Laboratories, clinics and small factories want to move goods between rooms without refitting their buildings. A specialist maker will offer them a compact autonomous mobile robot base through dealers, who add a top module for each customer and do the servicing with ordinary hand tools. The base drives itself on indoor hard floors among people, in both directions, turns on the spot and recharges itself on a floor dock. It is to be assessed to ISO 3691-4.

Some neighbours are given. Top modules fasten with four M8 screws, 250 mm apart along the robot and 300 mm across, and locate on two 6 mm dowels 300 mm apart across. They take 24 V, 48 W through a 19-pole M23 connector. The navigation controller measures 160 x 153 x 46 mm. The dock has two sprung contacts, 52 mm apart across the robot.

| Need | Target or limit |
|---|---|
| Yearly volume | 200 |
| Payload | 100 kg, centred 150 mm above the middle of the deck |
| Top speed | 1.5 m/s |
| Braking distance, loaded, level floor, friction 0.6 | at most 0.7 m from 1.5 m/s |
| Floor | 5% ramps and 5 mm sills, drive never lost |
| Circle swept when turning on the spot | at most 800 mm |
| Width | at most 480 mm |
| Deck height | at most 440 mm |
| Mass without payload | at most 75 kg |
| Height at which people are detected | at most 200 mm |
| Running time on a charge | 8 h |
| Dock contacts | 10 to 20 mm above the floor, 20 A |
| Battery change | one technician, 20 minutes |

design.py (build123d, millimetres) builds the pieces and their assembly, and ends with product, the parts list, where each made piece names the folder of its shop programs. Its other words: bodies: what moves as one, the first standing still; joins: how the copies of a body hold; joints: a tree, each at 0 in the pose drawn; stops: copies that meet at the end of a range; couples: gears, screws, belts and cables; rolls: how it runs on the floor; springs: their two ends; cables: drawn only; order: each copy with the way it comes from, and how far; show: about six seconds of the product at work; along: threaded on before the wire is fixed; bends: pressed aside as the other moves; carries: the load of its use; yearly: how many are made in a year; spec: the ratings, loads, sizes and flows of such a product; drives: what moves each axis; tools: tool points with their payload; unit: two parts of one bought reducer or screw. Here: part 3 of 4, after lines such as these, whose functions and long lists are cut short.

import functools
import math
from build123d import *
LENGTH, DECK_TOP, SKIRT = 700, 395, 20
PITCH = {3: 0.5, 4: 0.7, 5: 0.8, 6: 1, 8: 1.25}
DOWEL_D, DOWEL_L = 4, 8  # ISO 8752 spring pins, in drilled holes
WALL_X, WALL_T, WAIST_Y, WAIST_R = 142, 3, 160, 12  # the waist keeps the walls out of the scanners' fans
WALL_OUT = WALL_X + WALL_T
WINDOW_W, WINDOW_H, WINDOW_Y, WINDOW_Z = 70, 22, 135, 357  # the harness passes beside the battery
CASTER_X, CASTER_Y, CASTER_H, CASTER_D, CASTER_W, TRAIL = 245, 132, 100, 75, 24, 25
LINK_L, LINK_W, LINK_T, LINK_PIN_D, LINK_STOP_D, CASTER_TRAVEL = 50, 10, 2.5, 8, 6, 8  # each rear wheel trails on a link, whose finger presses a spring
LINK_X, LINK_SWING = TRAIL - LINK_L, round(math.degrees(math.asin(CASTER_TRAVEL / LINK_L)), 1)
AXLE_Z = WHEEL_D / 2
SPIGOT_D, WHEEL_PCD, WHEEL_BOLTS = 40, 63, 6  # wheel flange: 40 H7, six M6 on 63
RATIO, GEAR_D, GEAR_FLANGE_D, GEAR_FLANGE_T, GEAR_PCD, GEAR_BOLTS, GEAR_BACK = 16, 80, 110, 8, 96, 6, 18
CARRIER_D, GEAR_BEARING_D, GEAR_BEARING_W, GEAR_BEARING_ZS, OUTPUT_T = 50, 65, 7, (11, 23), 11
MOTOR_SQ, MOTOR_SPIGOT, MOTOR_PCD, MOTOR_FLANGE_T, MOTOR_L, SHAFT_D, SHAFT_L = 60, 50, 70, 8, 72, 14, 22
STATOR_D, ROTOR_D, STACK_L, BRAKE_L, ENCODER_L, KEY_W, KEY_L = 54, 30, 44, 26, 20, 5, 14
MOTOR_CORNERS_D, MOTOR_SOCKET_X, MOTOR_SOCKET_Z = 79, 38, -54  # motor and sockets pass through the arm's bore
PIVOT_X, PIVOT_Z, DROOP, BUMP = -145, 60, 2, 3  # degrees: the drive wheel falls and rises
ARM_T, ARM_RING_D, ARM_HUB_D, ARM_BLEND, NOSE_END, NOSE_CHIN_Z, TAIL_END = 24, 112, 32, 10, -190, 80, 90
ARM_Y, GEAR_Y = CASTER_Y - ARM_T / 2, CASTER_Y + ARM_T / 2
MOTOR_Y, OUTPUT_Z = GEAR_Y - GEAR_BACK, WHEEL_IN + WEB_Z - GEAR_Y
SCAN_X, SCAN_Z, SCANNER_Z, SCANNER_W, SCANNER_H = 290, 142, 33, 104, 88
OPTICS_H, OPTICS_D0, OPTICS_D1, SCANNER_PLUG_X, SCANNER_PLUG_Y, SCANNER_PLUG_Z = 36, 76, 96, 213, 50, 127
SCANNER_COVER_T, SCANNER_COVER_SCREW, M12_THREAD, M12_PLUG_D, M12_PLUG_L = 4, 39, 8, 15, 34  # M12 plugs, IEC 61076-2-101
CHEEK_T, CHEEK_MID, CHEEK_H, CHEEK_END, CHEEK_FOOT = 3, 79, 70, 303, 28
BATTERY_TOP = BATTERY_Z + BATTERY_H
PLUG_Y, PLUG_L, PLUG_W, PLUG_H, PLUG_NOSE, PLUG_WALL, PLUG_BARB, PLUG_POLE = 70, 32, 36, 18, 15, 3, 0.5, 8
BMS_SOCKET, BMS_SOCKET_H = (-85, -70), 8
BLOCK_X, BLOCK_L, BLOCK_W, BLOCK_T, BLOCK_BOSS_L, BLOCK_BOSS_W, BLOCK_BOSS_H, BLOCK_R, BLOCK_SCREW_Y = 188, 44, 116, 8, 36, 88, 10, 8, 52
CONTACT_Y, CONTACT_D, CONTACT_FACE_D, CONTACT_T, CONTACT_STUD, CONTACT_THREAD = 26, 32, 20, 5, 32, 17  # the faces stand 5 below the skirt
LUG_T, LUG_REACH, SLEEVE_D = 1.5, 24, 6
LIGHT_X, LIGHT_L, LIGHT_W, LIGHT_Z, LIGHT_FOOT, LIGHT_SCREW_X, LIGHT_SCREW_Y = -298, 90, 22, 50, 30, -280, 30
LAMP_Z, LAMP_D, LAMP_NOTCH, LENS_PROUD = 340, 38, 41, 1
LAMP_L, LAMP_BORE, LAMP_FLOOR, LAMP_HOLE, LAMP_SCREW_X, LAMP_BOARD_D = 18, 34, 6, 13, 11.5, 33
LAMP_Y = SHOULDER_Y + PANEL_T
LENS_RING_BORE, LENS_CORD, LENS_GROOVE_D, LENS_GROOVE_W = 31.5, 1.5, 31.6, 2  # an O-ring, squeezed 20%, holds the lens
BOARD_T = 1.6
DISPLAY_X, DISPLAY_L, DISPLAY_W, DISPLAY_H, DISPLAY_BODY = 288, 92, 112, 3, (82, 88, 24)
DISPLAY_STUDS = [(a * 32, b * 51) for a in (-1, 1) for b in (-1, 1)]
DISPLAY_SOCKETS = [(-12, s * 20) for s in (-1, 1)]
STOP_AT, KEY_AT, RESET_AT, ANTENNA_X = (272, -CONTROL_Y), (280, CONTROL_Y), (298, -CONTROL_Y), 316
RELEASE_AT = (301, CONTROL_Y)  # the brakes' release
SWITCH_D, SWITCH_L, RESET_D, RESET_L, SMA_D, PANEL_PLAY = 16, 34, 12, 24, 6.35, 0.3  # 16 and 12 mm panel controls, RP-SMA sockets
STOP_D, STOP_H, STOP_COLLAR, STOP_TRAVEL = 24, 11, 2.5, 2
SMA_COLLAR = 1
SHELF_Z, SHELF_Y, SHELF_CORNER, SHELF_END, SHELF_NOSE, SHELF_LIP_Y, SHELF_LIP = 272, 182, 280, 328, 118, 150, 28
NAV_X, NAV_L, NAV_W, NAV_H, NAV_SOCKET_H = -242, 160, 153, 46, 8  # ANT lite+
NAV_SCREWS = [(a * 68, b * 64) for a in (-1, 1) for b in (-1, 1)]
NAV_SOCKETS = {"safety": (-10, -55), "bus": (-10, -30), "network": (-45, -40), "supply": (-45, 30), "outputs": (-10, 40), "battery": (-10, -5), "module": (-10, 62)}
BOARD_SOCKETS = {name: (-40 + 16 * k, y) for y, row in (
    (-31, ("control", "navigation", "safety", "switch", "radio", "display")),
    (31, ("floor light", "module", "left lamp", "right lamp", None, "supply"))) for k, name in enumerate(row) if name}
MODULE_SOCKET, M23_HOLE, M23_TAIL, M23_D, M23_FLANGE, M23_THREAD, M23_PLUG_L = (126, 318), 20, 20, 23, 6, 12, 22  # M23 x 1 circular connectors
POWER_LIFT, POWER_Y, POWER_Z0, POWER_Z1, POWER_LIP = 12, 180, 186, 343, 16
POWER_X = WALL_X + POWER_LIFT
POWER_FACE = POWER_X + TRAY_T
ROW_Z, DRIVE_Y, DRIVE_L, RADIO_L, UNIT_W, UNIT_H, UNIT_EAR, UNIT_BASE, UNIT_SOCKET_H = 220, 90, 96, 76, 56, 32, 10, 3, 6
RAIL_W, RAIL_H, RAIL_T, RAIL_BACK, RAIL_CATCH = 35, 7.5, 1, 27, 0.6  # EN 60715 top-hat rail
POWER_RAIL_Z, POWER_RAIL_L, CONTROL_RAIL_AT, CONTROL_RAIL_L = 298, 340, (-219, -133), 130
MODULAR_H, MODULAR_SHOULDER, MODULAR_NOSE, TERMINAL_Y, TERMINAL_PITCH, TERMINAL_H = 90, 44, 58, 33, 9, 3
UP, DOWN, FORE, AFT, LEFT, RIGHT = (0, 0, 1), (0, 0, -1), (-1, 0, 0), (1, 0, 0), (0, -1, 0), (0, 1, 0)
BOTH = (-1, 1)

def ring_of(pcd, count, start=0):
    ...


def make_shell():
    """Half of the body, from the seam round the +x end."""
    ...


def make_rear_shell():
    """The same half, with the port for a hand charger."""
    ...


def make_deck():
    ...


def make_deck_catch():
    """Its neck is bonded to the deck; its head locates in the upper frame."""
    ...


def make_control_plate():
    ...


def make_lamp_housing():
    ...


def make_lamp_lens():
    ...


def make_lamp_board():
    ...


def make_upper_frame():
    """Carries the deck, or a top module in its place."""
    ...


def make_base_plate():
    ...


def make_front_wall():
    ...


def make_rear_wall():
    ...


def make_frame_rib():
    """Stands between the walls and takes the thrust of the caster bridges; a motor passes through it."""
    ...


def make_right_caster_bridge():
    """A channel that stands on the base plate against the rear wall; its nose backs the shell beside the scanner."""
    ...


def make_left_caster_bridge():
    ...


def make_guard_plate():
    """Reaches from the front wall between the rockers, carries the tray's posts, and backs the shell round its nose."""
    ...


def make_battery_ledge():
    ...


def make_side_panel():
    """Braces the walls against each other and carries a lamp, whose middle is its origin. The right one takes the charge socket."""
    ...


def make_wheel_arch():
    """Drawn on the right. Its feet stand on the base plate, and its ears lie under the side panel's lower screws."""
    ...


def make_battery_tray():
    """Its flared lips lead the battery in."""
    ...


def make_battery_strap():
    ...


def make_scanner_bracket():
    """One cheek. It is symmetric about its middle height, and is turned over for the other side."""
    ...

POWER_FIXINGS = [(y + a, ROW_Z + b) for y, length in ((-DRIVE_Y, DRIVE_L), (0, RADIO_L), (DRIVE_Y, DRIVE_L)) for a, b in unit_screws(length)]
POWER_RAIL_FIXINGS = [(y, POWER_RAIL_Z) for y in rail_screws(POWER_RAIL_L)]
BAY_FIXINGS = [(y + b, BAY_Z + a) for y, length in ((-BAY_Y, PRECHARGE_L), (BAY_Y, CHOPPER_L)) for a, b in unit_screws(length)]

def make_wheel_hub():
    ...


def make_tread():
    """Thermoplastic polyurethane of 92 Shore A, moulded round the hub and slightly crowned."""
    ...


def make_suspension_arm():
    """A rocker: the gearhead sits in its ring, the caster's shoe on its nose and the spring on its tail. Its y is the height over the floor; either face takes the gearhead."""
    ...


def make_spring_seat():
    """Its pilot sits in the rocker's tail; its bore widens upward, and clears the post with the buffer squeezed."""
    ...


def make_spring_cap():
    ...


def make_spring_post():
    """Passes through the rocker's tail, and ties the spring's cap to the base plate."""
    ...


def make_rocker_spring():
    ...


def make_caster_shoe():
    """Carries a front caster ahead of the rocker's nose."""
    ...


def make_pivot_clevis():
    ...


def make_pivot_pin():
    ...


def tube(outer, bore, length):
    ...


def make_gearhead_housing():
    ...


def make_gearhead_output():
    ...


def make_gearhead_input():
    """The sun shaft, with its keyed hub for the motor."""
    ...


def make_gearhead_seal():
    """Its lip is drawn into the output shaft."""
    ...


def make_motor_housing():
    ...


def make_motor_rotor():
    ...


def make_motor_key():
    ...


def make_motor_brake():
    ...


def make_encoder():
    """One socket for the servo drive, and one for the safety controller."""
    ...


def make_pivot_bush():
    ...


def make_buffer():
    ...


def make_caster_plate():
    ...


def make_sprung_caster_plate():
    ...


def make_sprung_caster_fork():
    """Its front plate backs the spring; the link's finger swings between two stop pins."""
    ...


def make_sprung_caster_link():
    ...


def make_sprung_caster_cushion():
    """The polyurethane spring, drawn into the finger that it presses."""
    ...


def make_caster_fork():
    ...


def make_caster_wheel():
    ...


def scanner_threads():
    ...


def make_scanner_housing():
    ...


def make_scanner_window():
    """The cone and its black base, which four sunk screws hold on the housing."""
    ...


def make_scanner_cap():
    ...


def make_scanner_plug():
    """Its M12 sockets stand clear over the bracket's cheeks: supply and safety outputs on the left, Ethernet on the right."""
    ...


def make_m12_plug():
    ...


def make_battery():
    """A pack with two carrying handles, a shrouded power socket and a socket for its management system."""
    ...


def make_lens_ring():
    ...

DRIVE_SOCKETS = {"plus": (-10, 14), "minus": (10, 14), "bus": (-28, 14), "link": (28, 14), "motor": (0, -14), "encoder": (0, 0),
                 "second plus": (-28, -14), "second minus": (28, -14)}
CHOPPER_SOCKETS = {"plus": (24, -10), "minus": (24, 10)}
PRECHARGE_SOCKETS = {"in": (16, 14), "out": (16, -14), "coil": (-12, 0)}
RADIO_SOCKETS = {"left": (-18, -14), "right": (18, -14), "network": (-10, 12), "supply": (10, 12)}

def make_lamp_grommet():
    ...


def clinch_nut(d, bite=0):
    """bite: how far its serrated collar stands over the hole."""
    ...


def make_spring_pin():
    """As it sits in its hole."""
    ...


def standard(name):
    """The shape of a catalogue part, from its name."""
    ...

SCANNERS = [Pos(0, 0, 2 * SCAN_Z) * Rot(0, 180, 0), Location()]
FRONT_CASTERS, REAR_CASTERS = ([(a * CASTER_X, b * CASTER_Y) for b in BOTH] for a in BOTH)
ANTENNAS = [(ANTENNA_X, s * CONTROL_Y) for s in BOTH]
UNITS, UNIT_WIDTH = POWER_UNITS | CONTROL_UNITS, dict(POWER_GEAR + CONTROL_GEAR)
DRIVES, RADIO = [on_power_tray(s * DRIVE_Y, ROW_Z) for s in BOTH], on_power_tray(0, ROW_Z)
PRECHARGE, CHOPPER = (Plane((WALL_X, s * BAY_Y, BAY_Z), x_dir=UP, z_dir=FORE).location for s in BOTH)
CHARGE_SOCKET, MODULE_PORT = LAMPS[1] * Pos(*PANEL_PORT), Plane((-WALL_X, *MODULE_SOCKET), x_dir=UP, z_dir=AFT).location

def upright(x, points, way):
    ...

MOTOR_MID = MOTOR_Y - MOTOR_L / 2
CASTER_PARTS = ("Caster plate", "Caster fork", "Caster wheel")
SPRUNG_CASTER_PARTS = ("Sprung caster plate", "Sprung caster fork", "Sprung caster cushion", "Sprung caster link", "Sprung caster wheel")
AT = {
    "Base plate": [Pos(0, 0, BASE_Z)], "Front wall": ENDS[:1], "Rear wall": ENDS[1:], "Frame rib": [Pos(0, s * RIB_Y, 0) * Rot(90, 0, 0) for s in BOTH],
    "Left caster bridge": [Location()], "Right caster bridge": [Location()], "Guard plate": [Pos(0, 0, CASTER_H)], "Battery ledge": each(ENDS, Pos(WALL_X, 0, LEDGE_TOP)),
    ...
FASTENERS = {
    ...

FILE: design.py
    "Power tray clinch nut": ("CLINCH M4", upright(POWER_X, POWER_FIXINGS + POWER_RAIL_FIXINGS, FORE)),
    "Unit screw": ("ISO7380 M4x8", upright(POWER_FACE + UNIT_BASE, POWER_FIXINGS, AFT)),
    "Bay unit screw": ("ISO7380 M4x10", upright(WALL_X - UNIT_BASE, BAY_FIXINGS, FORE)),
    "Bay clinch nut": ("CLINCH M4", upright(WALL_OUT, BAY_FIXINGS, AFT)),
    "Power rail screw": ("ISO7380 M4x8", upright(POWER_FACE + RAIL_T, POWER_RAIL_FIXINGS, AFT)),
}

DRY_SCREWS = ("Caster screw", "Front caster screw", "Lamp screw", "Board screw")  # in lock nuts or near plastics; the others go in with thread lock
AT |= {name: places for name, (_, places) in FASTENERS.items()}


def placed(name, piece=None):
    piece = piece or standard(FASTENERS[name][0])
    return [place * piece for place in AT[name]]


def copies(name, where=lambda p: True):
    """The names of a piece's copies, or of those whose place passes a test."""
    return [f"{name}-{k}" for k, place in enumerate(AT[name], 1) if where(place.position)]


def side(s):
    return lambda p: s * p.Y > 0


def end(s):
    return lambda p: s * p.X > 0


def corner(a, b):
    return lambda p: a * p.X > 0 and b * p.Y > 0


def among(where, *names):
    return [copy for name in names for copy in copies(name, where)]


# ---------------------------------------------------------------- cables
BEND = 3.5  # bend radius, in diameters


def cable(d, colour, corners, last="frame"):
    """A lead along straight runs with rounded corners; its far end may be on a moving body."""
    points = [Vector(c) for c in corners]
    ways = [(b - a).normalized() for a, b in zip(points, points[1:])]
    through = [("frame", points[0], ways[0])]
    for corner, before, after in zip(points[1:], ways, ways[1:]):
        reach = BEND * d * math.tan(math.radians(before.get_angle(after)) / 2)
        for point, way in ((corner - before * reach, before), (corner + after * reach, after)):
            if (point - through[-1][1]).dot(way) > 1 and (point - points[-1]).length > 1:
                through.append(("frame", point, way))
    if last != "frame":
        through.pop()
    through.append((last, points[-1], ways[-1]))
    return {"d": d, "finish": f"{colour} rubber", "through": [[body, [round(v, 1) for v in point], [round(v, 3) for v in way]] for body, point, way in through]}


def spot(place, x=0, y=0, z=0):
    return tuple((place * Pos(x, y, z)).position)


def terminal(unit, column, row):
    return spot(UNITS[unit], column * TERMINAL_PITCH, row * TERMINAL_Y, RAIL_H + MODULAR_SHOULDER + TERMINAL_H)


def drive(k, socket):
    return spot(DRIVES[k], *DRIVE_SOCKETS[socket], UNIT_H)


def radio(socket):
    return spot(RADIO, *RADIO_SOCKETS[socket], UNIT_H)


def chopper(socket):
    return spot(CHOPPER, *CHOPPER_SOCKETS[socket], UNIT_H)


def precharge(socket):
    return spot(PRECHARGE, *PRECHARGE_SOCKETS[socket], UNIT_H)


def navigation(socket):
    return spot(AT["Navigation controller"][0], *NAV_SOCKETS[socket], NAV_H + NAV_SOCKET_H)


def board(socket):
    return spot(AT["Interface board"][0], *BOARD_SOCKETS[socket], BOARD_T)


def rise(point, z):
    return [point, (point[0], point[1], z)]


def enter(x, point):
    return [(x, point[1], point[2]), point]


def arch(a, b, z):
    """Between two sockets of the control tray, over the top at z."""
    return rise(a, z) + rise(b, z)[::-1]


def loop(a, b, x):
    """Between two sockets of the power tray, out to x."""
    return enter(x, a)[::-1] + enter(x, b)


def across(a, y, layer, x):
    """From a socket of the control tray through the upper windows at y, in their lower (-1) or upper (1) layer, as far as x."""
    z = WINDOW_Z + 4 * layer
    return rise(a, z) + [(a[0], y, z)] * (abs(y - a[1]) > 1) + [(x, y, z)]


def to_power(a, y, layer, x, b):
    return across(a, y, layer, x) + enter(x, b)


def to_control(a, y, layer, x, z, b):
    """To the foot of a switch under the control plate."""
    return across(a, y, layer, x) + [(x, y, z)] + rise(b, z)[::-1]


def display(k):
    return spot(AT["Display"][0], *DISPLAY_SOCKETS[k], -DISPLAY_BODY[2] - 4)


def to_lamp(a, y, layer, s):
    return across(a, y, layer, -110) + [(-50, s * 120, LAMP_Z), (0, s * 120, LAMP_Z), (0, s * (LAMP_Y + LAMP_FLOOR), LAMP_Z)]


def from_control(a, z, x, b):
    """From the foot of a switch under the control plate to the power tray."""
    return rise(a, z) + enter(x, b)


def from_battery(s, y, layer, x, b):
    pole, z = spot(AT["Battery plug"][0], PLUG_L, s * PLUG_POLE, PLUG_H / 2), WINDOW_Z + 4 * layer
    return enter(PLUG_L + 15, pole)[::-1] + [(115, y, z), (x, y, z)] + enter(x, b)


def from_contact(k, z, y, x, b):
    return rise(spot(AT["Contact lug"][k], -LUG_REACH / 2, 0, LUG_REACH / 2), z) + [(x, y, POWER_Z0 + 10)] + enter(x, b)


def m23_pin(place, x, y):
    return spot(place, x, y, -M23_TAIL)


def from_charge_socket(s, y, layer, x, b):
    """Inboard from the side panel, and out by the rear wall's upper window."""
    pin, z = m23_pin(CHARGE_SOCKET, -4 * s, 3), WINDOW_Z + 4 * layer
    return [pin, (pin[0], y, pin[2]), (pin[0], y, z), (x, y, z)] + enter(x, b)


def to_pilot(a, z, y):
    """From the control tray's left side, over the other leads, and by the front wall's right window to the charge socket."""
    pin = m23_pin(CHARGE_SOCKET, 0, -4)
    return rise(a, z) + [(a[0], y, z), (-160, y, WINDOW_Z + 4), (-120, y, WINDOW_Z + 4), (-60, y, pin[2]), (pin[0], y, pin[2]), pin]


def to_precharge(a, y, x):
    return across(a, y, -1, x) + enter(x, precharge("coil"))


def along_units(a, b, z):
    """Between two terminals of the control rail, over the middle of its units."""
    return rise(a, z) + [(a[0], CONTROL_RAIL_AT[1], z)] + rise(b, z)[::-1]


def to_module(a, z, x, pin):
    b = m23_pin(MODULE_PORT, *pin)
    return rise(a, z) + [(x, b[1], z)] + enter(x, b)


def from_bay(a, out, y, layer, x, b):
    """From a unit beside the battery up to the rear wall's upper window, and down to the power tray."""
    z = WINDOW_Z + 4 * layer
    return enter(out, a)[::-1] + [(out, y, z), (x, y, z)] + enter(x, b)


MOTOR_STATIONS = {"motor": MOTOR_Y + MOTOR_SOCKET_Z, "brake": MOTOR_Y - MOTOR_L - BRAKE_L / 2, "encoder": MOTOR_Y - MOTOR_L - BRAKE_L - ENCODER_L / 2}


def to_motor(start, a, s, socket, y):
    """From start through the lower window of the wall at end a, with a slack bight for the rocker's travel."""
    station = MOTOR_STATIONS[socket]
    return start + [(a * 166, s * y, 115), (a * 166, s * y, CHEEK_MID), (a * (WALL_X - 15), s * y, CHEEK_MID), (a * 92, s * (y + station) / 2, 56)] + \
        enter(a * 60, (a * MOTOR_SOCKET_X, s * station, AXLE_Z))


def below_tray(a, z, x, s=-1):
    """From a terminal on the control tray round its left edge, and under it to x."""
    return rise(a, z) + [(a[0], -SHELF_Y - 20, z), (a[0], -SHELF_Y - 20, 258), (x, s * 108, 258)]


def to_brake(k):
    s = BOTH[k]
    return to_motor(enter(240, terminal("brakes", k, -1))[::-1] + [(240, 110 + 10 * k, 180), (190, s * 15.5, 170)], 1, s, "brake", 15.5)


def to_speed_monitor(k):
    """From the safety controller to an encoder's second socket, by the guard plate and the front wall."""
    x, z = -176 + 8 * k, 126 + 8 * k
    return to_motor(below_tray(terminal("safety", k - 1.5, -1), 346, x) + [(x, -108, z), (-166, -40 + 20 * k, z)], -1, BOTH[k], "encoder", 8)


def to_antenna(k, socket):
    return rise((*ANTENNAS[k], DECK_TOP - 16), radio(socket)[2]) + enter(280, radio(socket))


def over_tray(a, y):
    """From the control tray's left side, above the other leads, to the upper windows at y on the right."""
    return rise(a, 372) + [(a[0], y, 372)] + enter(-180, (180, y, WINDOW_Z + 4))


def scanner_plug(k, s):
    return spot(SCANNERS[k], SCANNER_PLUG_X, s * (SCANNER_PLUG_Y + M12_PLUG_L), SCANNER_PLUG_Z)


def to_front_scanner(a, z, s):
    x, _, level = plug = scanner_plug(0, s)
    return below_tray(a, z, x, s) + [(x, s * 108, level), plug]


def to_rear_scanner(start, s):
    """From an upper window down beside the power tray, and through the scanner's blind wedge."""
    (x, _, level), top = scanner_plug(1, s), start[-1][2]
    return start + [(180, s * 192, top), (180, s * 192, 176), (156, s * 104, 176), (156, s * 104, 114), (x, s * 108, level), scanner_plug(1, s)]


# Rails
#   25.2 V, 40 A: battery plug, main fuse, main contactor, plus and minus blocks.
#   25.2 V, 2 A: main fuse, key fuse; from there the key switch and the main contactor's coil, and the brake relay and both brakes.
#   25.2 V, 2 x 30 A peak: plus block, drive contactor (coil from the safety controller), both servo drives.
#     The precharge unit bridges the contactor through 10 ohm for 0.3 s before it closes: 2.9 A at most, and 0.1 V is left across the contact on 5 mF.
#     The brake chopper lies on the drives' side of the contactor. If the battery takes no charge, it holds the link at 31 V and takes 640 W;
#     a loaded stop from 1.5 m/s gives 500 W at first and 190 J in all.
#   29.4 V, 20 A: charging contacts or charge socket, charge diode, main fuse. It needs no coil, so a flat robot charges, with its key on or off;
#     the diode keeps pads and socket dead. A charger's plug bridges the socket's pilot contacts, and the safety controller then keeps the drives off.
#   24 V, 5 A: plus block, 10 A fuse, converter, interface board; its fuses feed navigation, safety, switch, radio, display, lights
#     and the top module (48 W, 3 A fuse): its logic directly, and all that moves through the module relay. The converter's minus is common with the battery's.
# Each servo drive feeds its motor and reads its encoder; the CANopen lead commands it and feeds its logic.
# The navigation controller reads the battery's charge and temperature by CAN, and both scanners' ranges by Ethernet; it commands the top module by CANopen or by its own outputs.
# The safety controller feeds and reads both scanners, reads the stop and reset buttons, and picks the scanners' fields by both encoders' second outputs.
# The module socket brings it the module's own two-channel stop loop, and a contact that allows travel only with the module at rest; the bridging plug closes both.
# A trip is a stop of category 1: it calls the drives' quick stop, 2 m/s2, or 1 m/s2 on slopes and with a load outside the rated limits, and watches the ramp.
# At standstill or after 1.2 s it removes torque and drops the brake relay; from 1 m/s at 1 m/s2 the stop itself takes 1 s.
# A scanner's trip drops the module relay too, and leaves the drive contactor closed. A stop button or a missed ramp drops the module relay at once,
# and the drive contactor with the torque. Its mirror contact and every relay's feedback are read before each restart.
# The release button bridges the brake relay while it is held, with the key on or off, and on a flat battery with a charger in the socket;
# its break contact lies in the relay's feedback, and keeps torque off.
# The leads as far as the brake relay's return are single cores. A lead of several cores ends at one terminal; the plugs of drives, motors and
# controllers and the ties at the windows are not drawn
POLE, POLE_TWIN, MIRROR, COIL = -1.5, -0.5, 0.5, 1.5  # a contactor's columns: its contact, its mirror contact and its coil each run from the upper row to the lower
SIDE_NAMES = list(enumerate(("left", "right")))
CABLES = [
    cable(4.5, "red", from_battery(1, 122, -1, 226, terminal("fuse", 0, 1))),
    cable(4.5, "black", from_battery(-1, 109, -1, 256, terminal("minus", 1, 1))),
    cable(4.5, "red", loop(terminal("fuse", -1, -1), terminal("main", POLE, -1), 244)),
    cable(4, "red", loop(terminal("charge", -1, -1), terminal("fuse", 1, -1), 234)),
    cable(4.5, "red", loop(terminal("main", POLE, 1), terminal("plus", 1, 1), 250)),
    cable(4.5, "red", loop(terminal("plus", -1, 1), terminal("drives", POLE_TWIN, 1), 228)),
    cable(4, "red", loop(terminal("drives", POLE, -1), drive(0, "plus"), 226)),
    cable(4, "red", loop(terminal("drives", POLE_TWIN, -1), drive(1, "plus"), 226)),
    cable(4, "black", loop(terminal("minus", -1, -1), drive(0, "minus"), 232)),
    cable(4, "black", loop(terminal("minus", 0, -1), drive(1, "minus"), 232)),
    cable(4, "red", loop(terminal("plus", 1, -1), terminal("converter fuse", 0, -1), 238)),
    cable(3, "red", loop(terminal("converter fuse", 0, 1), terminal("converter", 1, 1), 226)),
    cable(3, "black", loop(terminal("minus", -2, 1), terminal("converter", -1, 1), 238)),
    cable(4, "red", from_contact(1, 140, 56, 266, terminal("charge", -1, 1))),
    cable(4, "black", from_contact(0, 140, -56, 266, terminal("minus", 0, 1))),
    cable(4, "red", from_charge_socket(1, 153, -1, 232, terminal("charge", 1, 1))),
    cable(4, "black", from_charge_socket(-1, 139, 1, 244, terminal("minus", 2, 1))),
    cable(3, "red", loop(terminal("fuse", 0, -1), terminal("key fuse", 0.5, -1), 224)),
    cable(2.5, "red", from_control((KEY_AT[0], KEY_AT[1] + 3.5, DECK_TOP - SWITCH_L), 345, 244, terminal("key fuse", -0.5, 1))),
    cable(2.5, "red", from_control((KEY_AT[0], KEY_AT[1] - 3.5, DECK_TOP - SWITCH_L), 345, 226, terminal("main", COIL, 1))),
    cable(2.5, "black", loop(terminal("main", COIL, -1), terminal("minus", 1, -1), 250)),
    cable(2.5, "yellow", to_power(terminal("safety", 0.5, -1), -127, -1, 232, terminal("drives", COIL, 1))),
    cable(2.5, "black", loop(terminal("drives", COIL, -1), terminal("minus", 2, -1), 244)),
    cable(2.5, "red", loop(terminal("converter", -1, -1), terminal("drives", MIRROR, -1), 270)),
    cable(2.5, "yellow", to_power(terminal("safety", 1.5, -1), -165, 1, 230, terminal("drives", MIRROR, 1))),
    cable(4, "red", from_bay(precharge("in"), 96, -106, 1, 226, terminal("plus", 0, 1))),
    cable(4, "red", from_bay(precharge("out"), 96, -145, -1, 240, drive(0, "second plus"))),
    cable(4, "red", from_bay(chopper("plus"), 90, 111, 1, 266, drive(1, "second plus"))),
    cable(4, "black", from_bay(chopper("minus"), 80, 145, -1, 228, drive(1, "second minus"))),
    cable(2.5, "red", loop(terminal("key fuse", 0.5, 1), terminal("brakes", 0, 1), 222)),
    cable(2.5, "black", loop(terminal("brakes", -1, -1), terminal("minus", -2, -1), 256)),
    *[cable(6.5, "black", to_motor(enter(228, drive(k, "motor"))[::-1], 1, BOTH[k], "motor", 23), f"{name} arm") for k, name in SIDE_NAMES],
    *[cable(4.5, "black", to_motor(enter(212, drive(k, "encoder"))[::-1], 1, BOTH[k], "encoder", 8), f"{name} arm") for k, name in SIDE_NAMES],
    *[cable(3.5, "black", to_brake(k), f"{name} arm") for k, name in SIDE_NAMES],
    *[cable(4.5, "black", to_speed_monitor(k), f"{name} arm") for k, name in SIDE_NAMES],
    cable(4, "grey", loop(drive(0, "link"), drive(1, "bus"), 250)),  # bus, quick stop and torque-off, from drive to drive
    cable(4, "purple", to_power(navigation("bus"), -112, -1, 226, drive(0, "bus"))),
    cable(4, "purple", across(navigation("battery"), -112, 1, BMS_SOCKET[0]) + rise((*BMS_SOCKET, BATTERY_TOP + BMS_SOCKET_H), WINDOW_Z + 4)[::-1]),
    cable(4, "yellow", to_power(terminal("safety", 2.5, -1), -133, -1, 280, drive(1, "link"))),  # quick stop and torque-off
    cable(4, "yellow", to_power(terminal("safety", -0.5, 1), -150, -1, 288, terminal("brakes", 1, 1))),  # coils and feedback
    cable(3, "yellow", to_precharge(terminal("safety", 3.5, -1), -165, 82)),  # coil and feedback
    cable(3, "yellow", along_units(terminal("safety", -3.5, -1), terminal("module", 0.5, -1), 343)),  # coils and feedback
    cable(3, "grey", to_pilot(terminal("safety", -1.5, 1), 367, 121)),
    cable(3.5, "grey", from_control((*RELEASE_AT, DECK_TOP - RESET_L), 340, 250, terminal("brakes", -1, 1))),
    cable(4, "yellow", to_control(terminal("safety", 1.5, 1), -136, 1, 244, 330, (*STOP_AT, DECK_TOP - SWITCH_L))),
    cable(3.5, "grey", to_control(terminal("safety", 2.5, 1), -127, 1, 238, 325, (*RESET_AT, DECK_TOP - RESET_L))),
    cable(5.5, "black", to_front_scanner(terminal("safety", -2.5, -1), 350, -1)),
    cable(5.5, "black", to_rear_scanner(across(terminal("safety", 0.5, 1), -146, 1, 180), -1)),
    cable(4.5, "black", to_front_scanner(terminal("switch", -1, -1), 346, 1)),  # Ethernet
    cable(4.5, "black", to_rear_scanner(over_tray(terminal("switch", 0, -1), 146), 1)),  # Ethernet
    cable(4, "grey", arch(terminal("safety", -3.5, 1), navigation("safety"), 346)),  # state, and the speed allowed
    cable(4.5, "green", arch(terminal("switch", 0, 1), navigation("network"), 349)),
    cable(4.5, "green", to_power(terminal("switch", -1, 1), -161, -1, 232, radio("network"))),
    cable(4.5, "green", to_control(terminal("switch", 1, -1), -118, -1, 232, 320, display(0))),
    *[cable(3, "black", to_antenna(k, name)) for k, name in SIDE_NAMES],
    cable(5, "grey", to_power(board("supply"), 163, -1, 238, terminal("converter", 1, -1))),  # 24 V
    cable(3.5, "grey", to_power(board("radio"), 135, -1, 244, radio("supply"))),
    cable(3.5, "grey", to_control(board("display"), 129, -1, 226, 325, display(1))),
    cable(3.5, "grey", to_lamp(board("left lamp"), -157, 1, -1)),
    cable(3.5, "grey", to_lamp(board("right lamp"), 163, 1, 1)),
    cable(4, "grey", arch(board("control"), navigation("outputs"), 346)),
    cable(4, "grey", arch(board("navigation"), navigation("supply"), 352)),
    cable(4, "grey", arch(board("safety"), terminal("safety", -2.5, 1), 346)),
    cable(3.5, "grey", arch(board("switch"), terminal("switch", 1, 1), 352)),
    cable(4, "grey", arch(board("module"), terminal("module", -0.5, 1), 357)),
    cable(4, "grey", to_module(terminal("module", 0.5, 1), 366, -214, (4, 4))),  # 24 V from before and behind the relay, and minus
    cable(4, "yellow", to_module(terminal("safety", 3.5, 1), 349, -180, (4, -4))),  # the module's stop loop and its "at rest" contact
    cable(4, "purple", to_module(navigation("module"), 346, -200, (-4, -4))),  # CANopen, two inputs and two outputs
    cable(3.5, "black", rise(board("floor light"), 320) + [(board("floor light")[0], 193, 320), (board("floor light")[0], 193, 240), (-180, 100, 240), (-180, 100, 125), (-180, 30, 125)]
          + enter(-180, (LIGHT_X + 10, 0, LIGHT_Z))),
]


# ---------------------------------------------------------------- pieces
def made(name, material, finish, **more):
    return {name: {"folder": name.lower().replace(" ", "_"), "material": material, "finish": finish, **more}}


def bought(name, what, finish, material, grams, *threads):
    return {name: {"bought": what, "finish": finish, "material": material, "grams": grams, **({"threads": list(threads)} if threads else {})}}


def thread(d, start, stop, male=False, pitch=None):
    return {"male": male, "d": d, "pitch": pitch or PITCH[d], "from": list(start), "to": list(stop)}


def axial(d, points, z0, z1, male=False, pitch=None):
    return [thread(d, (x, y, z0), (x, y, z1), male, pitch) for x, y in points]


WHITE, FRAME_GREY, BLACK, ALU = "#e4e9f2 paint", "#3b404a paint", "#14161f plastic", "aluminium"
SHEET_AL, PLATE_AL, STEEL, FRAME_STEEL = "aluminium 5052-H32", "aluminium 6061-T6", "mild steel S235", "structural steel S355"
CENTRE = [(0, 0)]
GEARHEAD = "planetary wheel gearbox 16:1, two stages, 30 N m, 2.5 kN radial"
MOTOR = "brushless servo motor 24 V 200 W 3000 rpm 0.64 N m, 60 flange, with 1 N m brake and 1024-line safety encoder with two outputs"
CASTER = "swivel castor 75 mm, crowned polyurethane wheel, double ball race, 75 kg"
SPRUNG_CASTER = f"sprung swivel castor 75 mm, crowned polyurethane wheel, double ball race, polyurethane spring, 60 N preload, 45 N/mm, {CASTER_TRAVEL} mm travel, 75 kg"
SCANNER = "safety laser scanner 270 degrees with Ethernet data output, 24 V 8 W"
FLOOR_LIGHT = "blue LED floor light 24 V 5 W"
STOP = "emergency stop button 16 mm, latching, two break contacts"
KEY_SWITCH = "key switch 16 mm, off and on, 90 degrees, 24 V 2 A"
SPRING_PIN = "spring pin ISO 8752 4 x 8"
RAIL = "mounting rail EN 60715 35 x 7.5"

PIECES = {
    **made("Shell", SHEET_AL, WHITE), **made("Rear shell", SHEET_AL, WHITE), **made("Wheel arch", SHEET_AL, FRAME_GREY),
    **made("Deck", PLATE_AL, WHITE), **made("Control plate", PLATE_AL, "#c3cbdc anodised aluminium"), **made("Upper frame", PLATE_AL, ALU),
    **made("Base plate", FRAME_STEEL, FRAME_GREY), **made("Front wall", FRAME_STEEL, FRAME_GREY), **made("Rear wall", FRAME_STEEL, FRAME_GREY),
    **made("Left caster bridge", FRAME_STEEL, FRAME_GREY), **made("Right caster bridge", FRAME_STEEL, FRAME_GREY), **made("Guard plate", FRAME_STEEL, FRAME_GREY),
    **made("Battery ledge", FRAME_STEEL, FRAME_GREY), **made("Frame rib", FRAME_STEEL, FRAME_GREY),
    **made("Scanner bracket", STEEL, FRAME_GREY), **made("Deck catch", PLATE_AL, ALU),
    **made("Battery tray", STEEL, "zinc steel"), **made("Battery strap", STEEL, "zinc steel"), **made("Battery pad", "foam", "black foam"),
    **made("Side panel", SHEET_AL, ALU), **made("Control tray", SHEET_AL, ALU), **made("Power tray", SHEET_AL, ALU), **made("Light bracket", SHEET_AL, ALU),
    **made("Tray post", "stainless steel 303", "stainless steel"),
    **made("Lamp housing", PLATE_AL, ALU), **made("Lamp lens", "PC", "white plastic"), **made("Lamp board", "FR4", "white"), **made("Interface board", "FR4", "green"),
    **made("Contact block", "acetal (POM)", "black plastic"), **made("Charging contact", "copper", "nickel", threads=axial(6, CENTRE, CONTACT_STUD, CONTACT_STUD - CONTACT_THREAD, True)),
    **made("Wheel hub", PLATE_AL, ALU), **made("Tread", "TPU", "#8f7426 rubber"),
    **made("Suspension arm", PLATE_AL, ALU), **made("Pivot clevis", PLATE_AL, ALU), **made("Pivot pin", "steel C45", "blackened steel"),
    **made("Caster shoe", FRAME_STEEL, FRAME_GREY), **made("Rocker spring", "spring steel", "zinc steel"), **made("Spring seat", PLATE_AL, ALU), **made("Spring cap", PLATE_AL, ALU),
    **made("Spring post", "stainless steel 303", "stainless steel"),
    **bought("Gearhead housing", GEARHEAD, "blackened steel", "steel", 1000, *axial(5, ring_of(MOTOR_PCD, 4, 45), -GEAR_BACK, 11 - GEAR_BACK)),
    **bought("Gearhead output", GEARHEAD, "steel", "steel", 750, *axial(6, ring_of(WHEEL_PCD, WHEEL_BOLTS), OUTPUT_Z, OUTPUT_Z - OUTPUT_T)),
    **bought("Gearhead input", GEARHEAD, "steel", "steel", 75), **bought("Gearhead bearing", GEARHEAD, "steel", "steel", 52),
    **bought("Gearhead seal", GEARHEAD, "black rubber", "rubber NBR", 8),
    **bought("Motor housing", MOTOR, "black paint", ALU, 290), **bought("Motor stator", MOTOR, "copper", "steel", 490), **bought("Motor rotor", MOTOR, "steel", "steel", 340),
    **bought("Motor bearing", MOTOR, "steel", "steel", 16), **bought("Motor brake", MOTOR, "blackened steel", "steel", 330), **bought("Motor encoder", MOTOR, BLACK, "PA6", 90),
    **bought("Motor key", "parallel key DIN 6885 B 5 x 5 x 14", "steel", "steel", 3),
    **bought("Pivot bush", "flanged plain bush 16 x 18 x 12, PTFE-lined", "bronze", "bronze", 6),
    **bought("Buffer", "hollow rubber buffer 25 x 25 for a 10 mm rod, 70 Shore A", "black rubber", "rubber NR", 12),
    **bought("Caster plate", CASTER, "zinc steel", "steel", 200), **bought("Caster fork", CASTER, "zinc steel", "steel", 200), **bought("Caster wheel", CASTER, "#8f7426 plastic", "PA6", 150),
    **bought("Sprung caster plate", SPRUNG_CASTER, "zinc steel", "steel", 170), **bought("Sprung caster fork", SPRUNG_CASTER, "zinc steel", "steel", 230),
    **bought("Sprung caster link", SPRUNG_CASTER, "zinc steel", "steel", 85), **bought("Sprung caster cushion", SPRUNG_CASTER, "#a3161c rubber", "TPU", 8),
    **bought("Sprung caster wheel", SPRUNG_CASTER, "#8f7426 plastic", "PA6", 150),
    **bought("Scanner housing", SCANNER, "#d2bf1c paint", ALU, 850,
             *[thread(5, (x, s * SCANNER_W / 2, z), (x, s * (SCANNER_W / 2 - 10), z)) for s in BOTH for x, z in scanner_threads()]),
    **bought("Scanner window", SCANNER, "#0b0c14 plastic", "PC", 170), **bought("Scanner cap", SCANNER, BLACK, "PC", 70),
    **bought("Scanner plug", SCANNER, BLACK, "PA6", 110,
             *[thread(12, *[(SCANNER_PLUG_X - SCAN_X, s * (SCANNER_PLUG_Y + y), SCANNER_PLUG_Z - SCANNER_Z) for y in (M12_THREAD, 0)], True, 1) for s in BOTH]),
    **bought("Scanner lead plug", "M12 plug, moulded on its lead", BLACK, "PA6", 12, *axial(12, CENTRE, 0, M12_THREAD + 1, pitch=1)),
    **bought("Battery", "lithium-ion (NMC) battery 25.2 V 70 Ah to IEC 62619, with protection board (BMS), thermistor, CAN gauge and carrying handles", "#23262d plastic", "ABS", 11000),
    **bought("Battery plug", "keyed two-pole battery plug 50 A", "grey plastic", "PC", 30), **bought("Contact lug", "crimp cable lug M6, 4 mm2, angled", "tin", "copper", 5),
    **bought("Floor light", FLOOR_LIGHT, "black paint", ALU, 90, *[thread(4, (0, s * LIGHT_SCREW_Y, 0), (-9, s * LIGHT_SCREW_Y, 0)) for s in BOTH]),
    **bought("Floor light lens", FLOOR_LIGHT, "#1445ff plastic", "PC", 8),
    **bought("Navigation controller", "navigation controller ANT lite+ 24 V 20 W, with gyroscope", "#27479c paint", ALU, 850, *axial(4, NAV_SCREWS, 0, 9)),
    **bought("Safety controller", "safety controller PL d with two encoder inputs and timed outputs, 24 V 4 W, rail clip", "#d2bf1c plastic", "PC", 300),
    **bought("Network switch", "Ethernet switch, five ports, 24 V 2 W, rail clip", "grey plastic", "PC", 150),
    **bought("Servo drive", "servo drive 24 V, 12 A rated, 30 A peak, CANopen, quick-stop input, safe torque off", "#30343c paint", ALU, 260),
    **bought("Brake chopper", "brake chopper (shunt regulator) for 24 V drives, cuts in at 31 V, with 1.5 ohm resistor, 640 W peak, 50 W mean", "#30343c paint", ALU, 300),
    **bought("Precharge unit", "precharge unit: 24 V relay with force-guided contacts, 10 ohm 25 W resistor, 3 A fuse", "grey paint", ALU, 150),
    **bought("Module relay", "safety relay, two force-guided contacts in series, 24 V 6 A, with suppressors, 18 wide, rail clip", "#d2bf1c plastic", "PA6", 110),
    **bought("Radio", "WLAN client 24 V 4 W, two antenna sockets", "grey paint", ALU, 200),
    **bought("Converter", "DC/DC converter 18 to 36 V in, 24 V 5 A out, rail clip", "grey plastic", "PC", 350),
    **bought("Main fuse", "fuse holder with 40 A fuse 14 x 51, rail clip", "white plastic", "PA6", 110),
    **bought("Converter fuse", "fuse holder with 10 A fuse 10 x 38, rail clip", "white plastic", "PA6", 60),
    **bought("Key fuse", "fuse holder with 2 A fuse 10 x 38, rail clip", "white plastic", "PA6", 60),
    **bought("Charge diode", "ideal diode module, two inputs, 40 V 2 x 20 A, rail clip", "grey paint", ALU, 200),
    **bought("Brake relay", "safety relay, two force-guided contacts in series, 24 V 6 A, with suppressors, rail clip", "#d2bf1c plastic", "PA6", 150),
    **bought("Minus block", "distribution terminal block 57 A, ten ways, rail clip", "#27479c plastic", "PA6", 100),
    **bought("Terminal block", "distribution terminal block 57 A, six ways, rail clip", "grey plastic", "PA6", 70),
    **bought("Contactor", "DC contactor 63 A with mirror contact, 24 V coil with suppressor, rail clip", "#c9ccd1 plastic", "PA6", 240),
    **bought("Rail end stop", "end stop, rail clip", "grey plastic", "PA6", 8),
    **bought("Control rail", f"{RAIL}, {CONTROL_RAIL_L} long", "zinc steel", "steel", 45), **bought("Power rail", f"{RAIL}, {POWER_RAIL_L} long", "zinc steel", "steel", 108),
    **bought("Grommet", "oval rubber grommet 70 x 22 for 3 mm sheet", "black rubber", "rubber EPDM", 3),
    **bought("Lamp grommet", "round rubber grommet 12 x 10 for 2 mm sheet", "black rubber", "rubber EPDM", 0.4),
    **bought("Block sleeve", "compression limiter 6 x 4.3 x 8", "brass", "brass", 0.9),
    **bought("Shell guide pin", SPRING_PIN, "blackened steel", "spring steel", 0.5), **bought("Clevis dowel", SPRING_PIN, "blackened steel", "spring steel", 0.5),
    **bought("Contact pin", SPRING_PIN, "blackened steel", "spring steel", 0.5), **bought("Shoe dowel", SPRING_PIN, "blackened steel", "spring steel", 0.5),
    **bought("Module nut", "self-clinching nut M8", "zinc steel", "steel", 3.5, *axial(8, CENTRE, 5.5, -0.9)),
    "Lens ring": {"bought": f"ORING {LENS_RING_BORE}x{LENS_CORD}"},
    **bought("Module socket", "M23 panel socket for the top module, 19 poles of 8 A", "nickel", "brass", 60, *axial(M23_HOLE, CENTRE, 0, -14, True, 1.5),
             *axial(M23_D, CENTRE, M23_FLANGE + M23_THREAD, M23_FLANGE, True, 1)),
    **bought("Bridging plug", "M23 bridging plug, 19 poles", "nickel", "brass", 55, *axial(M23_D, CENTRE, 0, M23_THREAD - 2, pitch=1)),
    **bought("Charge socket", "M23 panel socket for a hand-held charger, two poles of 30 V 28 A and two pilot contacts", "nickel", "brass", 60, *axial(M23_HOLE, CENTRE, 0, -14, True, 1.5)),
    **bought("Module socket nut", "panel nut M20 x 1.5", "nickel", "brass", 6, *axial(M23_HOLE, CENTRE, 0, 3, pitch=1.5)),
    **bought("Charge socket nut", "panel nut M20 x 1.5", "nickel", "brass", 6, *axial(M23_HOLE, CENTRE, 0, 3, pitch=1.5)),
    **bought("Display", "touch display 4.3 inch, 24 V 3 W", "#d5dbe8 plastic", "PC", 220, *axial(3, DISPLAY_STUDS, 0, -9, True)),
    **bought("Emergency stop switch", STOP, BLACK, "PA6", 14, *axial(SWITCH_D, CENTRE, 0, -14, True, 1)), **bought("Emergency stop button", STOP, "#a3161c plastic", "PA6", 5),
    **bought("Reset button", "flush push button 12 mm, 24 V", "stainless steel", "stainless steel", 12, *axial(RESET_D, CENTRE, 0, -14, True, 1)),
    **bought("Reset button nut", "panel nut M12 x 1", "nickel", "brass", 1.4, *axial(RESET_D, CENTRE, 0, 3, pitch=1)),
    **bought("Release button", "flush push button 12 mm, 24 V 2 A, one make and one break contact", "stainless steel", "stainless steel", 12, *axial(RESET_D, CENTRE, 0, -14, True, 1)),
    **bought("Release button nut", "panel nut M12 x 1", "nickel", "brass", 1.4, *axial(RESET_D, CENTRE, 0, 3, pitch=1)),
    **bought("Switch nut", "panel nut M16 x 1", "nickel", "brass", 3, *axial(SWITCH_D, CENTRE, 0, 3, pitch=1)),
    **bought("Key switch", KEY_SWITCH, "chrome", "zinc", 26, *axial(SWITCH_D, CENTRE, 0, -14, True, 1)), **bought("Key barrel", KEY_SWITCH, "chrome", "zinc", 16),
    **bought("Key", KEY_SWITCH, "nickel", "brass", 9), **bought("Spare key", "spare key", "nickel", "brass", 9),
    **bought("Key ring", "split key ring 18 mm", "nickel", "spring steel", 0.5),
    **bought("Antenna socket", "RP-SMA bulkhead socket", "brass", "brass", 4, *axial(SMA_D, CENTRE, 7, SMA_COLLAR, True, 0.7), *axial(SMA_D, CENTRE, 0, -9, True, 0.7)),
    **bought("Antenna socket nut", "panel nut 1/4-36", "brass", "brass", 0.6, *axial(SMA_D, CENTRE, 0, 3, pitch=0.7)),
    **bought("Antenna", "rigid straight WLAN antenna 2.4 and 5 GHz, RP-SMA", BLACK, "PC", 15, *axial(SMA_D, CENTRE, 0, 7, pitch=0.7)),
    **{name: {"bought": what + (" thread lock" if name.endswith("screw") and name not in DRY_SCREWS else "")} for name, (what, _) in FASTENERS.items()},
}
PIECES["Shell screw"]["finish"] = "stainless steel"

# ---------------------------------------------------------------- bodies, joints and joins
NAMED_SIDES = [(1, -1, "left"), (2, 1, "right")]  # copy number, sign of y, name
CASTER_NAMES = [f"{a} {b} caster" for a in ("front", "rear") for b in ("left", "right")]
GEARHEAD_PARTS = ("Gearhead housing", "Gearhead bearing", "Gearhead seal", "Gearhead output", "Gearhead input")
MOTOR_PARTS = ("Motor housing", "Motor stator", "Motor bearing", "Motor brake", "Motor encoder", "Motor rotor")
SCANNER_PARTS = ("Scanner housing", "Scanner window", "Scanner cap", "Scanner plug")
WALLS = [(-1, "Front wall-1"), (1, "Rear wall-1")]
OUTRIGGERS = {-1: ["Guard plate-1"], 1: ["Left caster bridge-1", "Right caster bridge-1"]}
CHEEKS = dict(zip([(a, b) for a in BOTH for b in BOTH], copies("Scanner bracket")))
KEY_TURN = 90


def hinge(name, on, moves, at, axis, **more):
    return {"name": name, "type": "hinge", "on": on, "moves": moves, "at": list(at), "axis": list(axis), **more}


BODIES, JOINTS = {"frame": ["Base plate-1"]}, []
for _, s, name in NAMED_SIDES:
    BODIES[f"{name} arm"] = (among(side(s), "Suspension arm", "Pivot bush", "Gearhead screw", "Motor screw", *GEARHEAD_PARTS[:3], *MOTOR_PARTS[:5], "Caster shoe", "Shoe dowel", "Shoe screw", "Spring seat")
                             + among(corner(-1, s), "Caster plate", "Front caster screw", "Caster nut"))
    BODIES[f"{name} wheel"] = among(side(s), "Wheel hub", "Tread", "Wheel screw", "Gearhead output")
    BODIES[f"{name} rotor"] = among(side(s), "Motor rotor", "Motor key", "Gearhead input")
    JOINTS += [hinge(f"{name} suspension", "frame", f"{name} arm", (PIVOT_X, s * CASTER_Y, PIVOT_Z), RIGHT, range=[-BUMP, DROOP]),
               hinge(f"{name} wheel", f"{name} arm", f"{name} wheel", (0, s * (GEAR_Y + GEAR_BEARING_ZS[1]), AXLE_Z), LEFT),
               hinge(f"{name} rotor", f"{name} arm", f"{name} rotor", (0, s * MOTOR_MID, AXLE_Z), LEFT)]
for (k, _, name), (x, y) in zip(NAMED_SIDES, FRONT_CASTERS):
    fork, wheel = (f"front {name} caster {part}" for part in ("fork", "wheel"))
    BODIES |= {fork: [f"Caster fork-{k}"], wheel: [f"Caster wheel-{k}"]}
    JOINTS += [hinge(f"front {name} caster swivel", f"{name} arm", fork, (x, y, 85), UP), hinge(wheel, fork, wheel, (x + TRAIL, y, CASTER_D / 2), LEFT)]
for (k, _, name), (x, y) in zip(NAMED_SIDES, REAR_CASTERS):
    fork, link, wheel = (f"rear {name} caster {part}" for part in ("fork", "link", "wheel"))
    BODIES |= {fork: [f"Sprung caster fork-{k}", f"Sprung caster cushion-{k}"], link: [f"Sprung caster link-{k}"], wheel: [f"Sprung caster wheel-{k}"]}
    JOINTS += [hinge(f"rear {name} caster swivel", "frame", fork, (x, y, 89), UP), hinge(link, fork, link, (x + LINK_X, y, CASTER_D / 2), LEFT, range=[0, LINK_SWING]),
               hinge(wheel, link, wheel, (x + TRAIL, y, CASTER_D / 2), LEFT)]
BODIES |= {"stop button": ["Emergency stop button-1"], "key": ["Key barrel-1", "Key-1", "Key ring-1", "Spare key-1"]}
JOINTS += [{"name": "emergency stop", "type": "slide", "on": "frame", "moves": "stop button", "at": [*STOP_AT, DECK_TOP], "axis": list(DOWN), "range": [0, STOP_TRAVEL],
            "holds_by": ["Emergency stop switch-1", "Emergency stop button-1"]},
           hinge("key", "frame", "key", (*KEY_AT, DECK_TOP - 10), DOWN, range=[0, KEY_TURN], holds_by=["Key switch-1", "Key barrel-1"])]


def joined(names, to, how):
    return [[name, to, how] for name in names]

JOINS = [
    # The frame is MAG welded in a fixture, with short fillets at the tabs
    *[join for s, wall in WALLS for join in (
        [wall, "Base plate-1", "weld"], *joined(OUTRIGGERS[s] + copies("Battery ledge", end(s)) + copies("Frame rib"), wall, "weld"),
        *joined(among(end(s), "Shell clinch nut", "Panel clinch nut", "Upper frame clinch nut"), wall, "press"), *joined(copies("Grommet", end(s)), wall, "snap"))],
    *joined(OUTRIGGERS[1] + copies("Frame rib"), "Base plate-1", "weld"),
    *joined(copies("Power tray standoff") + copies("Bay clinch nut"), "Rear wall-1", "press"), *joined(copies("Clevis dowel"), "Base plate-1", "press"),
    *joined(copies("Deck catch"), "Deck-1", "glue"), *joined(copies("Shell guide pin") + copies("Module nut"), "Upper frame-1", "press"),
    *joined(copies("Power tray clinch nut"), "Power tray-1", "press"), *joined(copies("Block sleeve"), "Contact block-1", "press"),
    *[join for at, cheek in CHEEKS.items() for join in joined(copies("Scanner bracket clinch nut", corner(*at)), cheek, "press")],
    *joined(copies("Control tray clinch nut") + copies("Control rail clinch nut") + copies("Board standoff"), "Control tray-1", "press"),
    *[join for k, s, _ in NAMED_SIDES for join in (
        *joined(copies("Lamp clinch nut", side(s)), f"Side panel-{k}", "press"), [f"Lamp grommet-{k}", f"Side panel-{k}", "snap"],
        *joined(among(side(s), "Pivot bush", "Shoe dowel"), f"Suspension arm-{k}", "press"), [f"Motor key-{k}", f"Motor rotor-{k}", "press"],
        *joined(copies("Buffer", side(s)), f"Spring post-{k}", "press"), *joined(copies("Arch clinch nut", side(s)), f"Wheel arch-{k}", "press"),
        [f"Contact pin-{k}", f"Charging contact-{k}", "press"], [f"Tread-{k}", f"Wheel hub-{k}", "overmould"], [f"Lens ring-{k}", f"Lamp lens-{k}", "snap"], [f"Lens ring-{k}", f"Lamp housing-{k}", "press"])],
    *joined(copies("Battery pad"), "Battery strap-1", "glue"), ["Battery plug-1", "Battery-1", "snap"],
    ["Key ring-1", "Key-1", "linked"], ["Spare key-1", "Key ring-1", "linked"],
    *joined(among(end(-1), "Rail end stop", "Safety controller", "Network switch", "Module relay"), "Control rail-1", "snap"),
    *joined(among(end(1), "Rail end stop", "Converter", "Terminal block", "Minus block", "Contactor", "Charge diode", "Brake relay", "Main fuse", "Converter fuse", "Key fuse"),
            "Power rail-1", "snap"),
]


# ---------------------------------------------------------------- order of assembly
def put(names, way=UP, travel=30, **more):
    return {"put": [names] if isinstance(names, str) else names, "from": list(way), "travel": travel, **more}


def lead(names, *path):
    return {"put": [names] if isinstance(names, str) else names, "path": [list(move) for move in path]}


def group(name, first, *steps):
    return {"group": name, "steps": [{"put": [first] if isinstance(first, str) else first}, *steps]}


def back(way):
    return tuple(-v for v in way)


def wall_steps(s, wall):
    out, here = (s, 0, 0), end(s)
    nuts = [put(among(corner(s, b), "Shell clinch nut", "Panel clinch nut"), (0, -b, 0), 10) for b in BOTH]
    standoffs = [put(copies("Power tray standoff"), FORE), put(copies("Bay clinch nut"), AFT, 10)] if s > 0 else []
    return [group(f"{wall} with nuts", wall, *nuts, put(copies("Upper frame clinch nut", here), DOWN, 10), *standoffs), put(f"@{wall} with nuts"),
            put(OUTRIGGERS[s], out, 60), put(copies("Battery ledge", here), back(out))]


def scanner_steps(k, s):
    out, here = (s, 0, 0), end(s)
    cheeks = [step for b in BOTH for step in (
        group(f"{CHEEKS[s, b]} with nuts", CHEEKS[s, b], put(copies("Scanner bracket clinch nut", corner(s, b)), out, 10)),
        put(f"@{CHEEKS[s, b]} with nuts", (0, b, 0), 40), put(copies("Scanner screw", corner(s, b)), (0, b, 0)))]
    return [group(f"scanner {k}", among(here, *SCANNER_PARTS), *cheeks),
            lead(f"@scanner {k}", (5 * s, 0, 0), (0, 0, 15), (220 * s, 0, 0)), lead(copies("Scanner bracket screw", here), (-50 * s, 0, 0), (0, 0, 400)),
            *[put(copies("Scanner lead plug", corner(s, b)), (0, b, 0), 130) for b in BOTH]]


def suspension_steps(k, s, name):
    """The rocker is lowered between the walls, and its nose is pushed through the front one; then the caster's shoe and the spring go on.
    With the tail down on its buffer, the cap's screw draws the spring together by 2."""
    out, here, lift = (0, s, 0), side(s), (0, 0, DOWEL_L / 2 + 1)
    inner, outer = copies("Pivot bush", here)
    return [group(f"{name} rocker", f"Suspension arm-{k}", put(inner, back(out)), put(outer, out), put(copies("Shoe dowel", here)),
                  put(f"Pivot clevis-{k}", DOWN, 60), put(f"Pivot pin-{k}", out, 90), *[put(clip, FORE) for clip in copies("Pivot circlip", here)]),
            lead(f"@{name} rocker", lift, (-WALL_X - NOSE_END + 2, 0, 0), (0, 0, 400)), put(copies("Clevis screw", here), DOWN),
            group(f"{name} shoe", f"Caster shoe-{k}", put(among(here, *CASTER_PARTS), DOWN), put(copies("Front caster screw", here)), put(copies("Caster nut", corner(-1, s)), DOWN, 20)),
            lead(f"@{name} shoe", lift, (0, 120 * s, 0)), put(copies("Shoe screw", here)),
            put(f"Buffer-{k}", out, 100), put(f"Spring seat-{k}"), put(f"Spring post-{k}", UP, 130), put(f"Spring post screw-{k}", DOWN),
            put(f"Buffer-{k + 2}"), put(f"Rocker spring-{k}", UP, 60), put(f"Spring cap-{k}"), put(f"Spring cap screw-{k}")]


def drive_steps(k, s, name):
    out, here = (0, s, 0), side(s)
    return [group(f"{name} motor", among(here, *MOTOR_PARTS), put(f"Motor key-{k}", AFT)),
            group(f"{name} gearmotor", among(here, *GEARHEAD_PARTS), put(f"@{name} motor", back(out), 50), put(copies("Motor screw", here), back(out), 130)),
            put(f"@{name} gearmotor", out, 220), put(copies("Gearhead screw", here), out, 70),
            group(f"{name} drive wheel", f"Wheel hub-{k}", put(f"Tread-{k}", out, 60)),
            put(f"@{name} drive wheel", out, 60), put(copies("Wheel screw", here), out),
            group(f"{name} arch", f"Wheel arch-{k}", put(copies("Arch clinch nut", here), UP, 10)), put(f"@{name} arch", out, 120),
            put(copies("Arch ear screw", here), out), put(copies("Arch foot screw", here), DOWN)]


def lamp_steps(k, s, name):
    out, here = (0, s, 0), side(s)
    socket = [put("Charge socket-1", out), put("Charge socket nut-1", back(out))] if s > 0 else []
    return [group(f"{name} panel", f"Side panel-{k}", put(copies("Lamp clinch nut", here), back(out), 10), put(f"Lamp grommet-{k}", back(out), 10), *socket,
                  put(f"Lamp housing-{k}", out), put(f"Lamp board-{k}", out), put(copies("Lamp screw", here), out),
                  group(f"{name} lens", f"Lamp lens-{k}", put(f"Lens ring-{k}", back(out), 10)), put(f"@{name} lens", out)),
            put(f"@{name} panel", out, 40), put(copies("Panel screw", here), out)]


POWER_ROW = ["Rail end stop-4", "Brake relay-1", "Key fuse-1", "Main fuse-1", "Charge diode-1", "Contactor-2", "Contactor-1", "Terminal block-1", "Minus block-1",
             "Converter fuse-1", "Converter-1", "Rail end stop-3"]
ORDER = [
    {"put": ["Base plate-1"]}, put(copies("Frame rib")), *[step for s, wall in WALLS for step in wall_steps(s, wall)],
    put(copies("Clevis dowel")), put(copies("Tray post")), put(copies("Post screw"), DOWN),
    *[put(among(side(s), *SPRUNG_CASTER_PARTS), DOWN, 110) for s in BOTH], put(copies("Caster screw")), put(copies("Caster nut", end(1)), DOWN, 20),
    *[step for k, s, name in NAMED_SIDES for step in suspension_steps(k, s, name)], *[put(copies("Grommet", end(s)), (s, 0, 0), 20) for s in BOTH],
    group("charging block", "Contact block-1", put(copies("Block sleeve")), put(copies("Charging contact"), DOWN, 40), put(copies("Contact pin"), DOWN, 15),
          put(copies("Contact thin nut")), put(copies("Contact lug")), put(copies("Contact nut"))),
    put("@charging block", UP, 100), put(copies("Contact block screw")),
    group("floor light", "Light bracket-1", put(["Floor light-1", "Floor light lens-1"], FORE), put(copies("Floor light screw"), AFT)),
    lead("@floor light", (0, 0, 10), (-100, 0, 0)), put(copies("Light bracket screw"), UP, 90),
    *[step for k, s, _ in NAMED_SIDES for step in scanner_steps(k, s)],
    group("control gear", "Control tray-1", put(copies("Control tray clinch nut"), FORE, 10), put(copies("Control rail clinch nut") + copies("Board standoff"), DOWN, 15),
          put("Navigation controller-1"), put(copies("Controller screw"), DOWN), put("Interface board-1"), put(copies("Board screw")),
          put("Control rail-1"), put(copies("Control rail screw"))),
    put("@control gear", FORE, 200), put(copies("Control tray screw"), AFT), put(copies("Post top screw"), UP, 70),
    *[put(unit) for unit in ("Rail end stop-2", "Safety controller-1", "Network switch-1", "Module relay-1", "Rail end stop-1")],
    put("Module socket-1", AFT, 40), put("Module socket nut-1", FORE), put("Bridging plug-1", AFT),
    put(["Brake chopper-1", "Precharge unit-1"], FORE), put(copies("Bay unit screw"), FORE, 40),
    group("power gear", "Power tray-1", put(copies("Power tray clinch nut"), FORE, 10), put(copies("Servo drive") + ["Radio-1"], AFT), put(copies("Unit screw"), AFT, 50),
          put("Power rail-1", AFT), put(copies("Power rail screw"), AFT), *[put(unit, AFT, 40) for unit in POWER_ROW]),
    put("@power gear", AFT, 200), put(copies("Power tray screw"), AFT, 80),
    put("Battery tray-1", UP, 280), put(copies("Battery tray screw")),
    *[step for k, s, name in NAMED_SIDES for step in lamp_steps(k, s, name)],
    group("upper frame", "Upper frame-1", put(copies("Shell guide pin")), put(copies("Module nut"), DOWN, 10)), put("@upper frame"), put(copies("Upper frame screw")),
    # Gearmotors, wheels and battery go into the finished frame, and come out the same way
    *[step for k, s, name in NAMED_SIDES for step in drive_steps(k, s, name)],
    put("Battery-1", UP, 280), group("strap", "Battery strap-1", put(copies("Battery pad"), DOWN, 200)), put("@strap", UP, 280), put(copies("Strap screw")),
    put("Battery plug-1", AFT),
    # The upper frame is the jig in which the catches are bonded to the deck
    group("deck", "Deck-1", put(copies("Deck catch"), DOWN)), put("@deck"),
    group("controls", "Control plate-1", put("Display-1", UP, 40), put(copies("Display nut"), DOWN),
          put(["Emergency stop switch-1", "Emergency stop button-1"], UP, 50), put(["Key switch-1", "Key barrel-1", "Key-1"], UP, 50),
          put(["Reset button-1", "Release button-1"] + copies("Antenna socket"), UP, 50),
          put(["Reset button nut-1", "Release button nut-1"] + copies("Switch nut") + copies("Antenna socket nut"), DOWN, 50)),
    put("@controls", UP, 50), put(copies("Control plate screw")),
    put("Shell-1", FORE, 400), put("Rear shell-1", AFT, 400), *[put(copies("Shell screw", side(s)), (0, s, 0)) for s in BOTH],
    put(copies("Antenna")),
    put("Spare key-1", UP, 40), {"put": ["Key ring-1"], "in_place": "opened"},
]

if __name__ == "__main__":
    assembly = Compound(children=[
        *placed("Base plate", make_base_plate()),  # Base plate
        *placed("Front wall", make_front_wall()),  # Front wall
        *placed("Rear wall", make_rear_wall()),  # Rear wall
        *placed("Frame rib", make_frame_rib()),  # Frame rib
        *placed("Left caster bridge", make_left_caster_bridge()),  # Left caster bridge
        *placed("Right caster bridge", make_right_caster_bridge()),  # Right caster bridge
        *placed("Guard plate", make_guard_plate()),  # Guard plate
        *placed("Battery ledge", make_battery_ledge()),  # Battery ledge
        *placed("Upper frame", make_upper_frame()),  # Upper frame
        *placed("Deck", make_deck()),  # Deck
        *placed("Control plate", make_control_plate()),  # Control plate
        *placed("Shell", make_shell()),  # Shell
        *placed("Rear shell", make_rear_shell()),  # Rear shell
        *placed("Wheel arch", make_wheel_arch()),  # Wheel arch
        *placed("Deck catch", make_deck_catch()),  # Deck catch
        *placed("Lamp grommet", make_lamp_grommet()),  # Lamp grommet
        *placed("Block sleeve", tube(SLEEVE_D + 0.06, 4.3, BLOCK_T)),  # Block sleeve
        *placed("Side panel", make_side_panel()),  # Side panel
        *placed("Lamp housing", make_lamp_housing()),  # Lamp housing
        *placed("Lamp board", make_lamp_board()),  # Lamp board
        *placed("Lamp lens", make_lamp_lens()),  # Lamp lens
        *placed("Lens ring", make_lens_ring()),  # Lens ring
        *placed("Module nut", clinch_nut(8, 0.1)),  # Module nut
        *placed("Shell guide pin", make_spring_pin()),  # Shell guide pin
        *placed("Clevis dowel", make_spring_pin()),  # Clevis dowel
        *placed("Caster plate", make_caster_plate()),  # Caster plate
        *placed("Caster fork", make_caster_fork()),  # Caster fork
        *placed("Caster wheel", make_caster_wheel()),  # Caster wheel
        *placed("Sprung caster plate", make_sprung_caster_plate()),  # Sprung caster plate
        *placed("Sprung caster fork", make_sprung_caster_fork()),  # Sprung caster fork
        *placed("Sprung caster cushion", make_sprung_caster_cushion()),  # Sprung caster cushion
        *placed("Sprung caster link", make_sprung_caster_link()),  # Sprung caster link
        *placed("Sprung caster wheel", make_caster_wheel()),  # Sprung caster wheel
        *placed("Pivot clevis", make_pivot_clevis()),  # Pivot clevis
        *placed("Pivot pin", make_pivot_pin()),  # Pivot pin
        *placed("Suspension arm", make_suspension_arm()),  # Suspension arm
        *placed("Pivot bush", make_pivot_bush()),  # Pivot bush
        *placed("Caster shoe", make_caster_shoe()),  # Caster shoe
        *placed("Shoe dowel", make_spring_pin()),  # Shoe dowel
        *placed("Buffer", make_buffer()),  # Buffer
        *placed("Spring post", make_spring_post()),  # Spring post
        *placed("Spring seat", make_spring_seat()),  # Spring seat
        *placed("Rocker spring", make_rocker_spring()),  # Rocker spring
        *placed("Spring cap", make_spring_cap()),  # Spring cap
        *placed("Gearhead housing", make_gearhead_housing()),  # Gearhead housing
        *placed("Gearhead output", make_gearhead_output()),  # Gearhead output
        *placed("Gearhead input", make_gearhead_input()),  # Gearhead input
        *placed("Gearhead bearing", tube(GEAR_BEARING_D, CARRIER_D, GEAR_BEARING_W)),  # Gearhead bearing
        *placed("Gearhead seal", make_gearhead_seal()),  # Gearhead seal
        *placed("Motor housing", make_motor_housing()),  # Motor housing
        *placed("Motor rotor", make_motor_rotor()),  # Motor rotor
        *placed("Motor stator", tube(STATOR_D, ROTOR_D + 1, STACK_L)),  # Motor stator
        *placed("Motor bearing", tube(28, 15, 7)),  # Motor bearing
        *placed("Motor key", make_motor_key()),  # Motor key
        *placed("Motor brake", make_motor_brake()),  # Motor brake
        *placed("Motor encoder", make_encoder()),  # Motor encoder
        *placed("Wheel hub", make_wheel_hub()),  # Wheel hub
        *placed("Tread", make_tread()),  # Tread
        *placed("Scanner bracket", make_scanner_bracket()),  # Scanner bracket
        *placed("Scanner housing", make_scanner_housing()),  # Scanner housing
        *placed("Scanner plug", make_scanner_plug()),  # Scanner plug
        *placed("Scanner lead plug", make_m12_plug()),  # Scanner lead plug
        *placed("Scanner window", make_scanner_window()),  # Scanner window
        *placed("Scanner cap", make_scanner_cap()),  # Scanner cap
        *placed("Battery tray", make_battery_tray()),  # Battery tray
        *placed("Battery", make_battery()),  # Battery
        *placed("Battery strap", make_battery_strap()),  # Battery strap
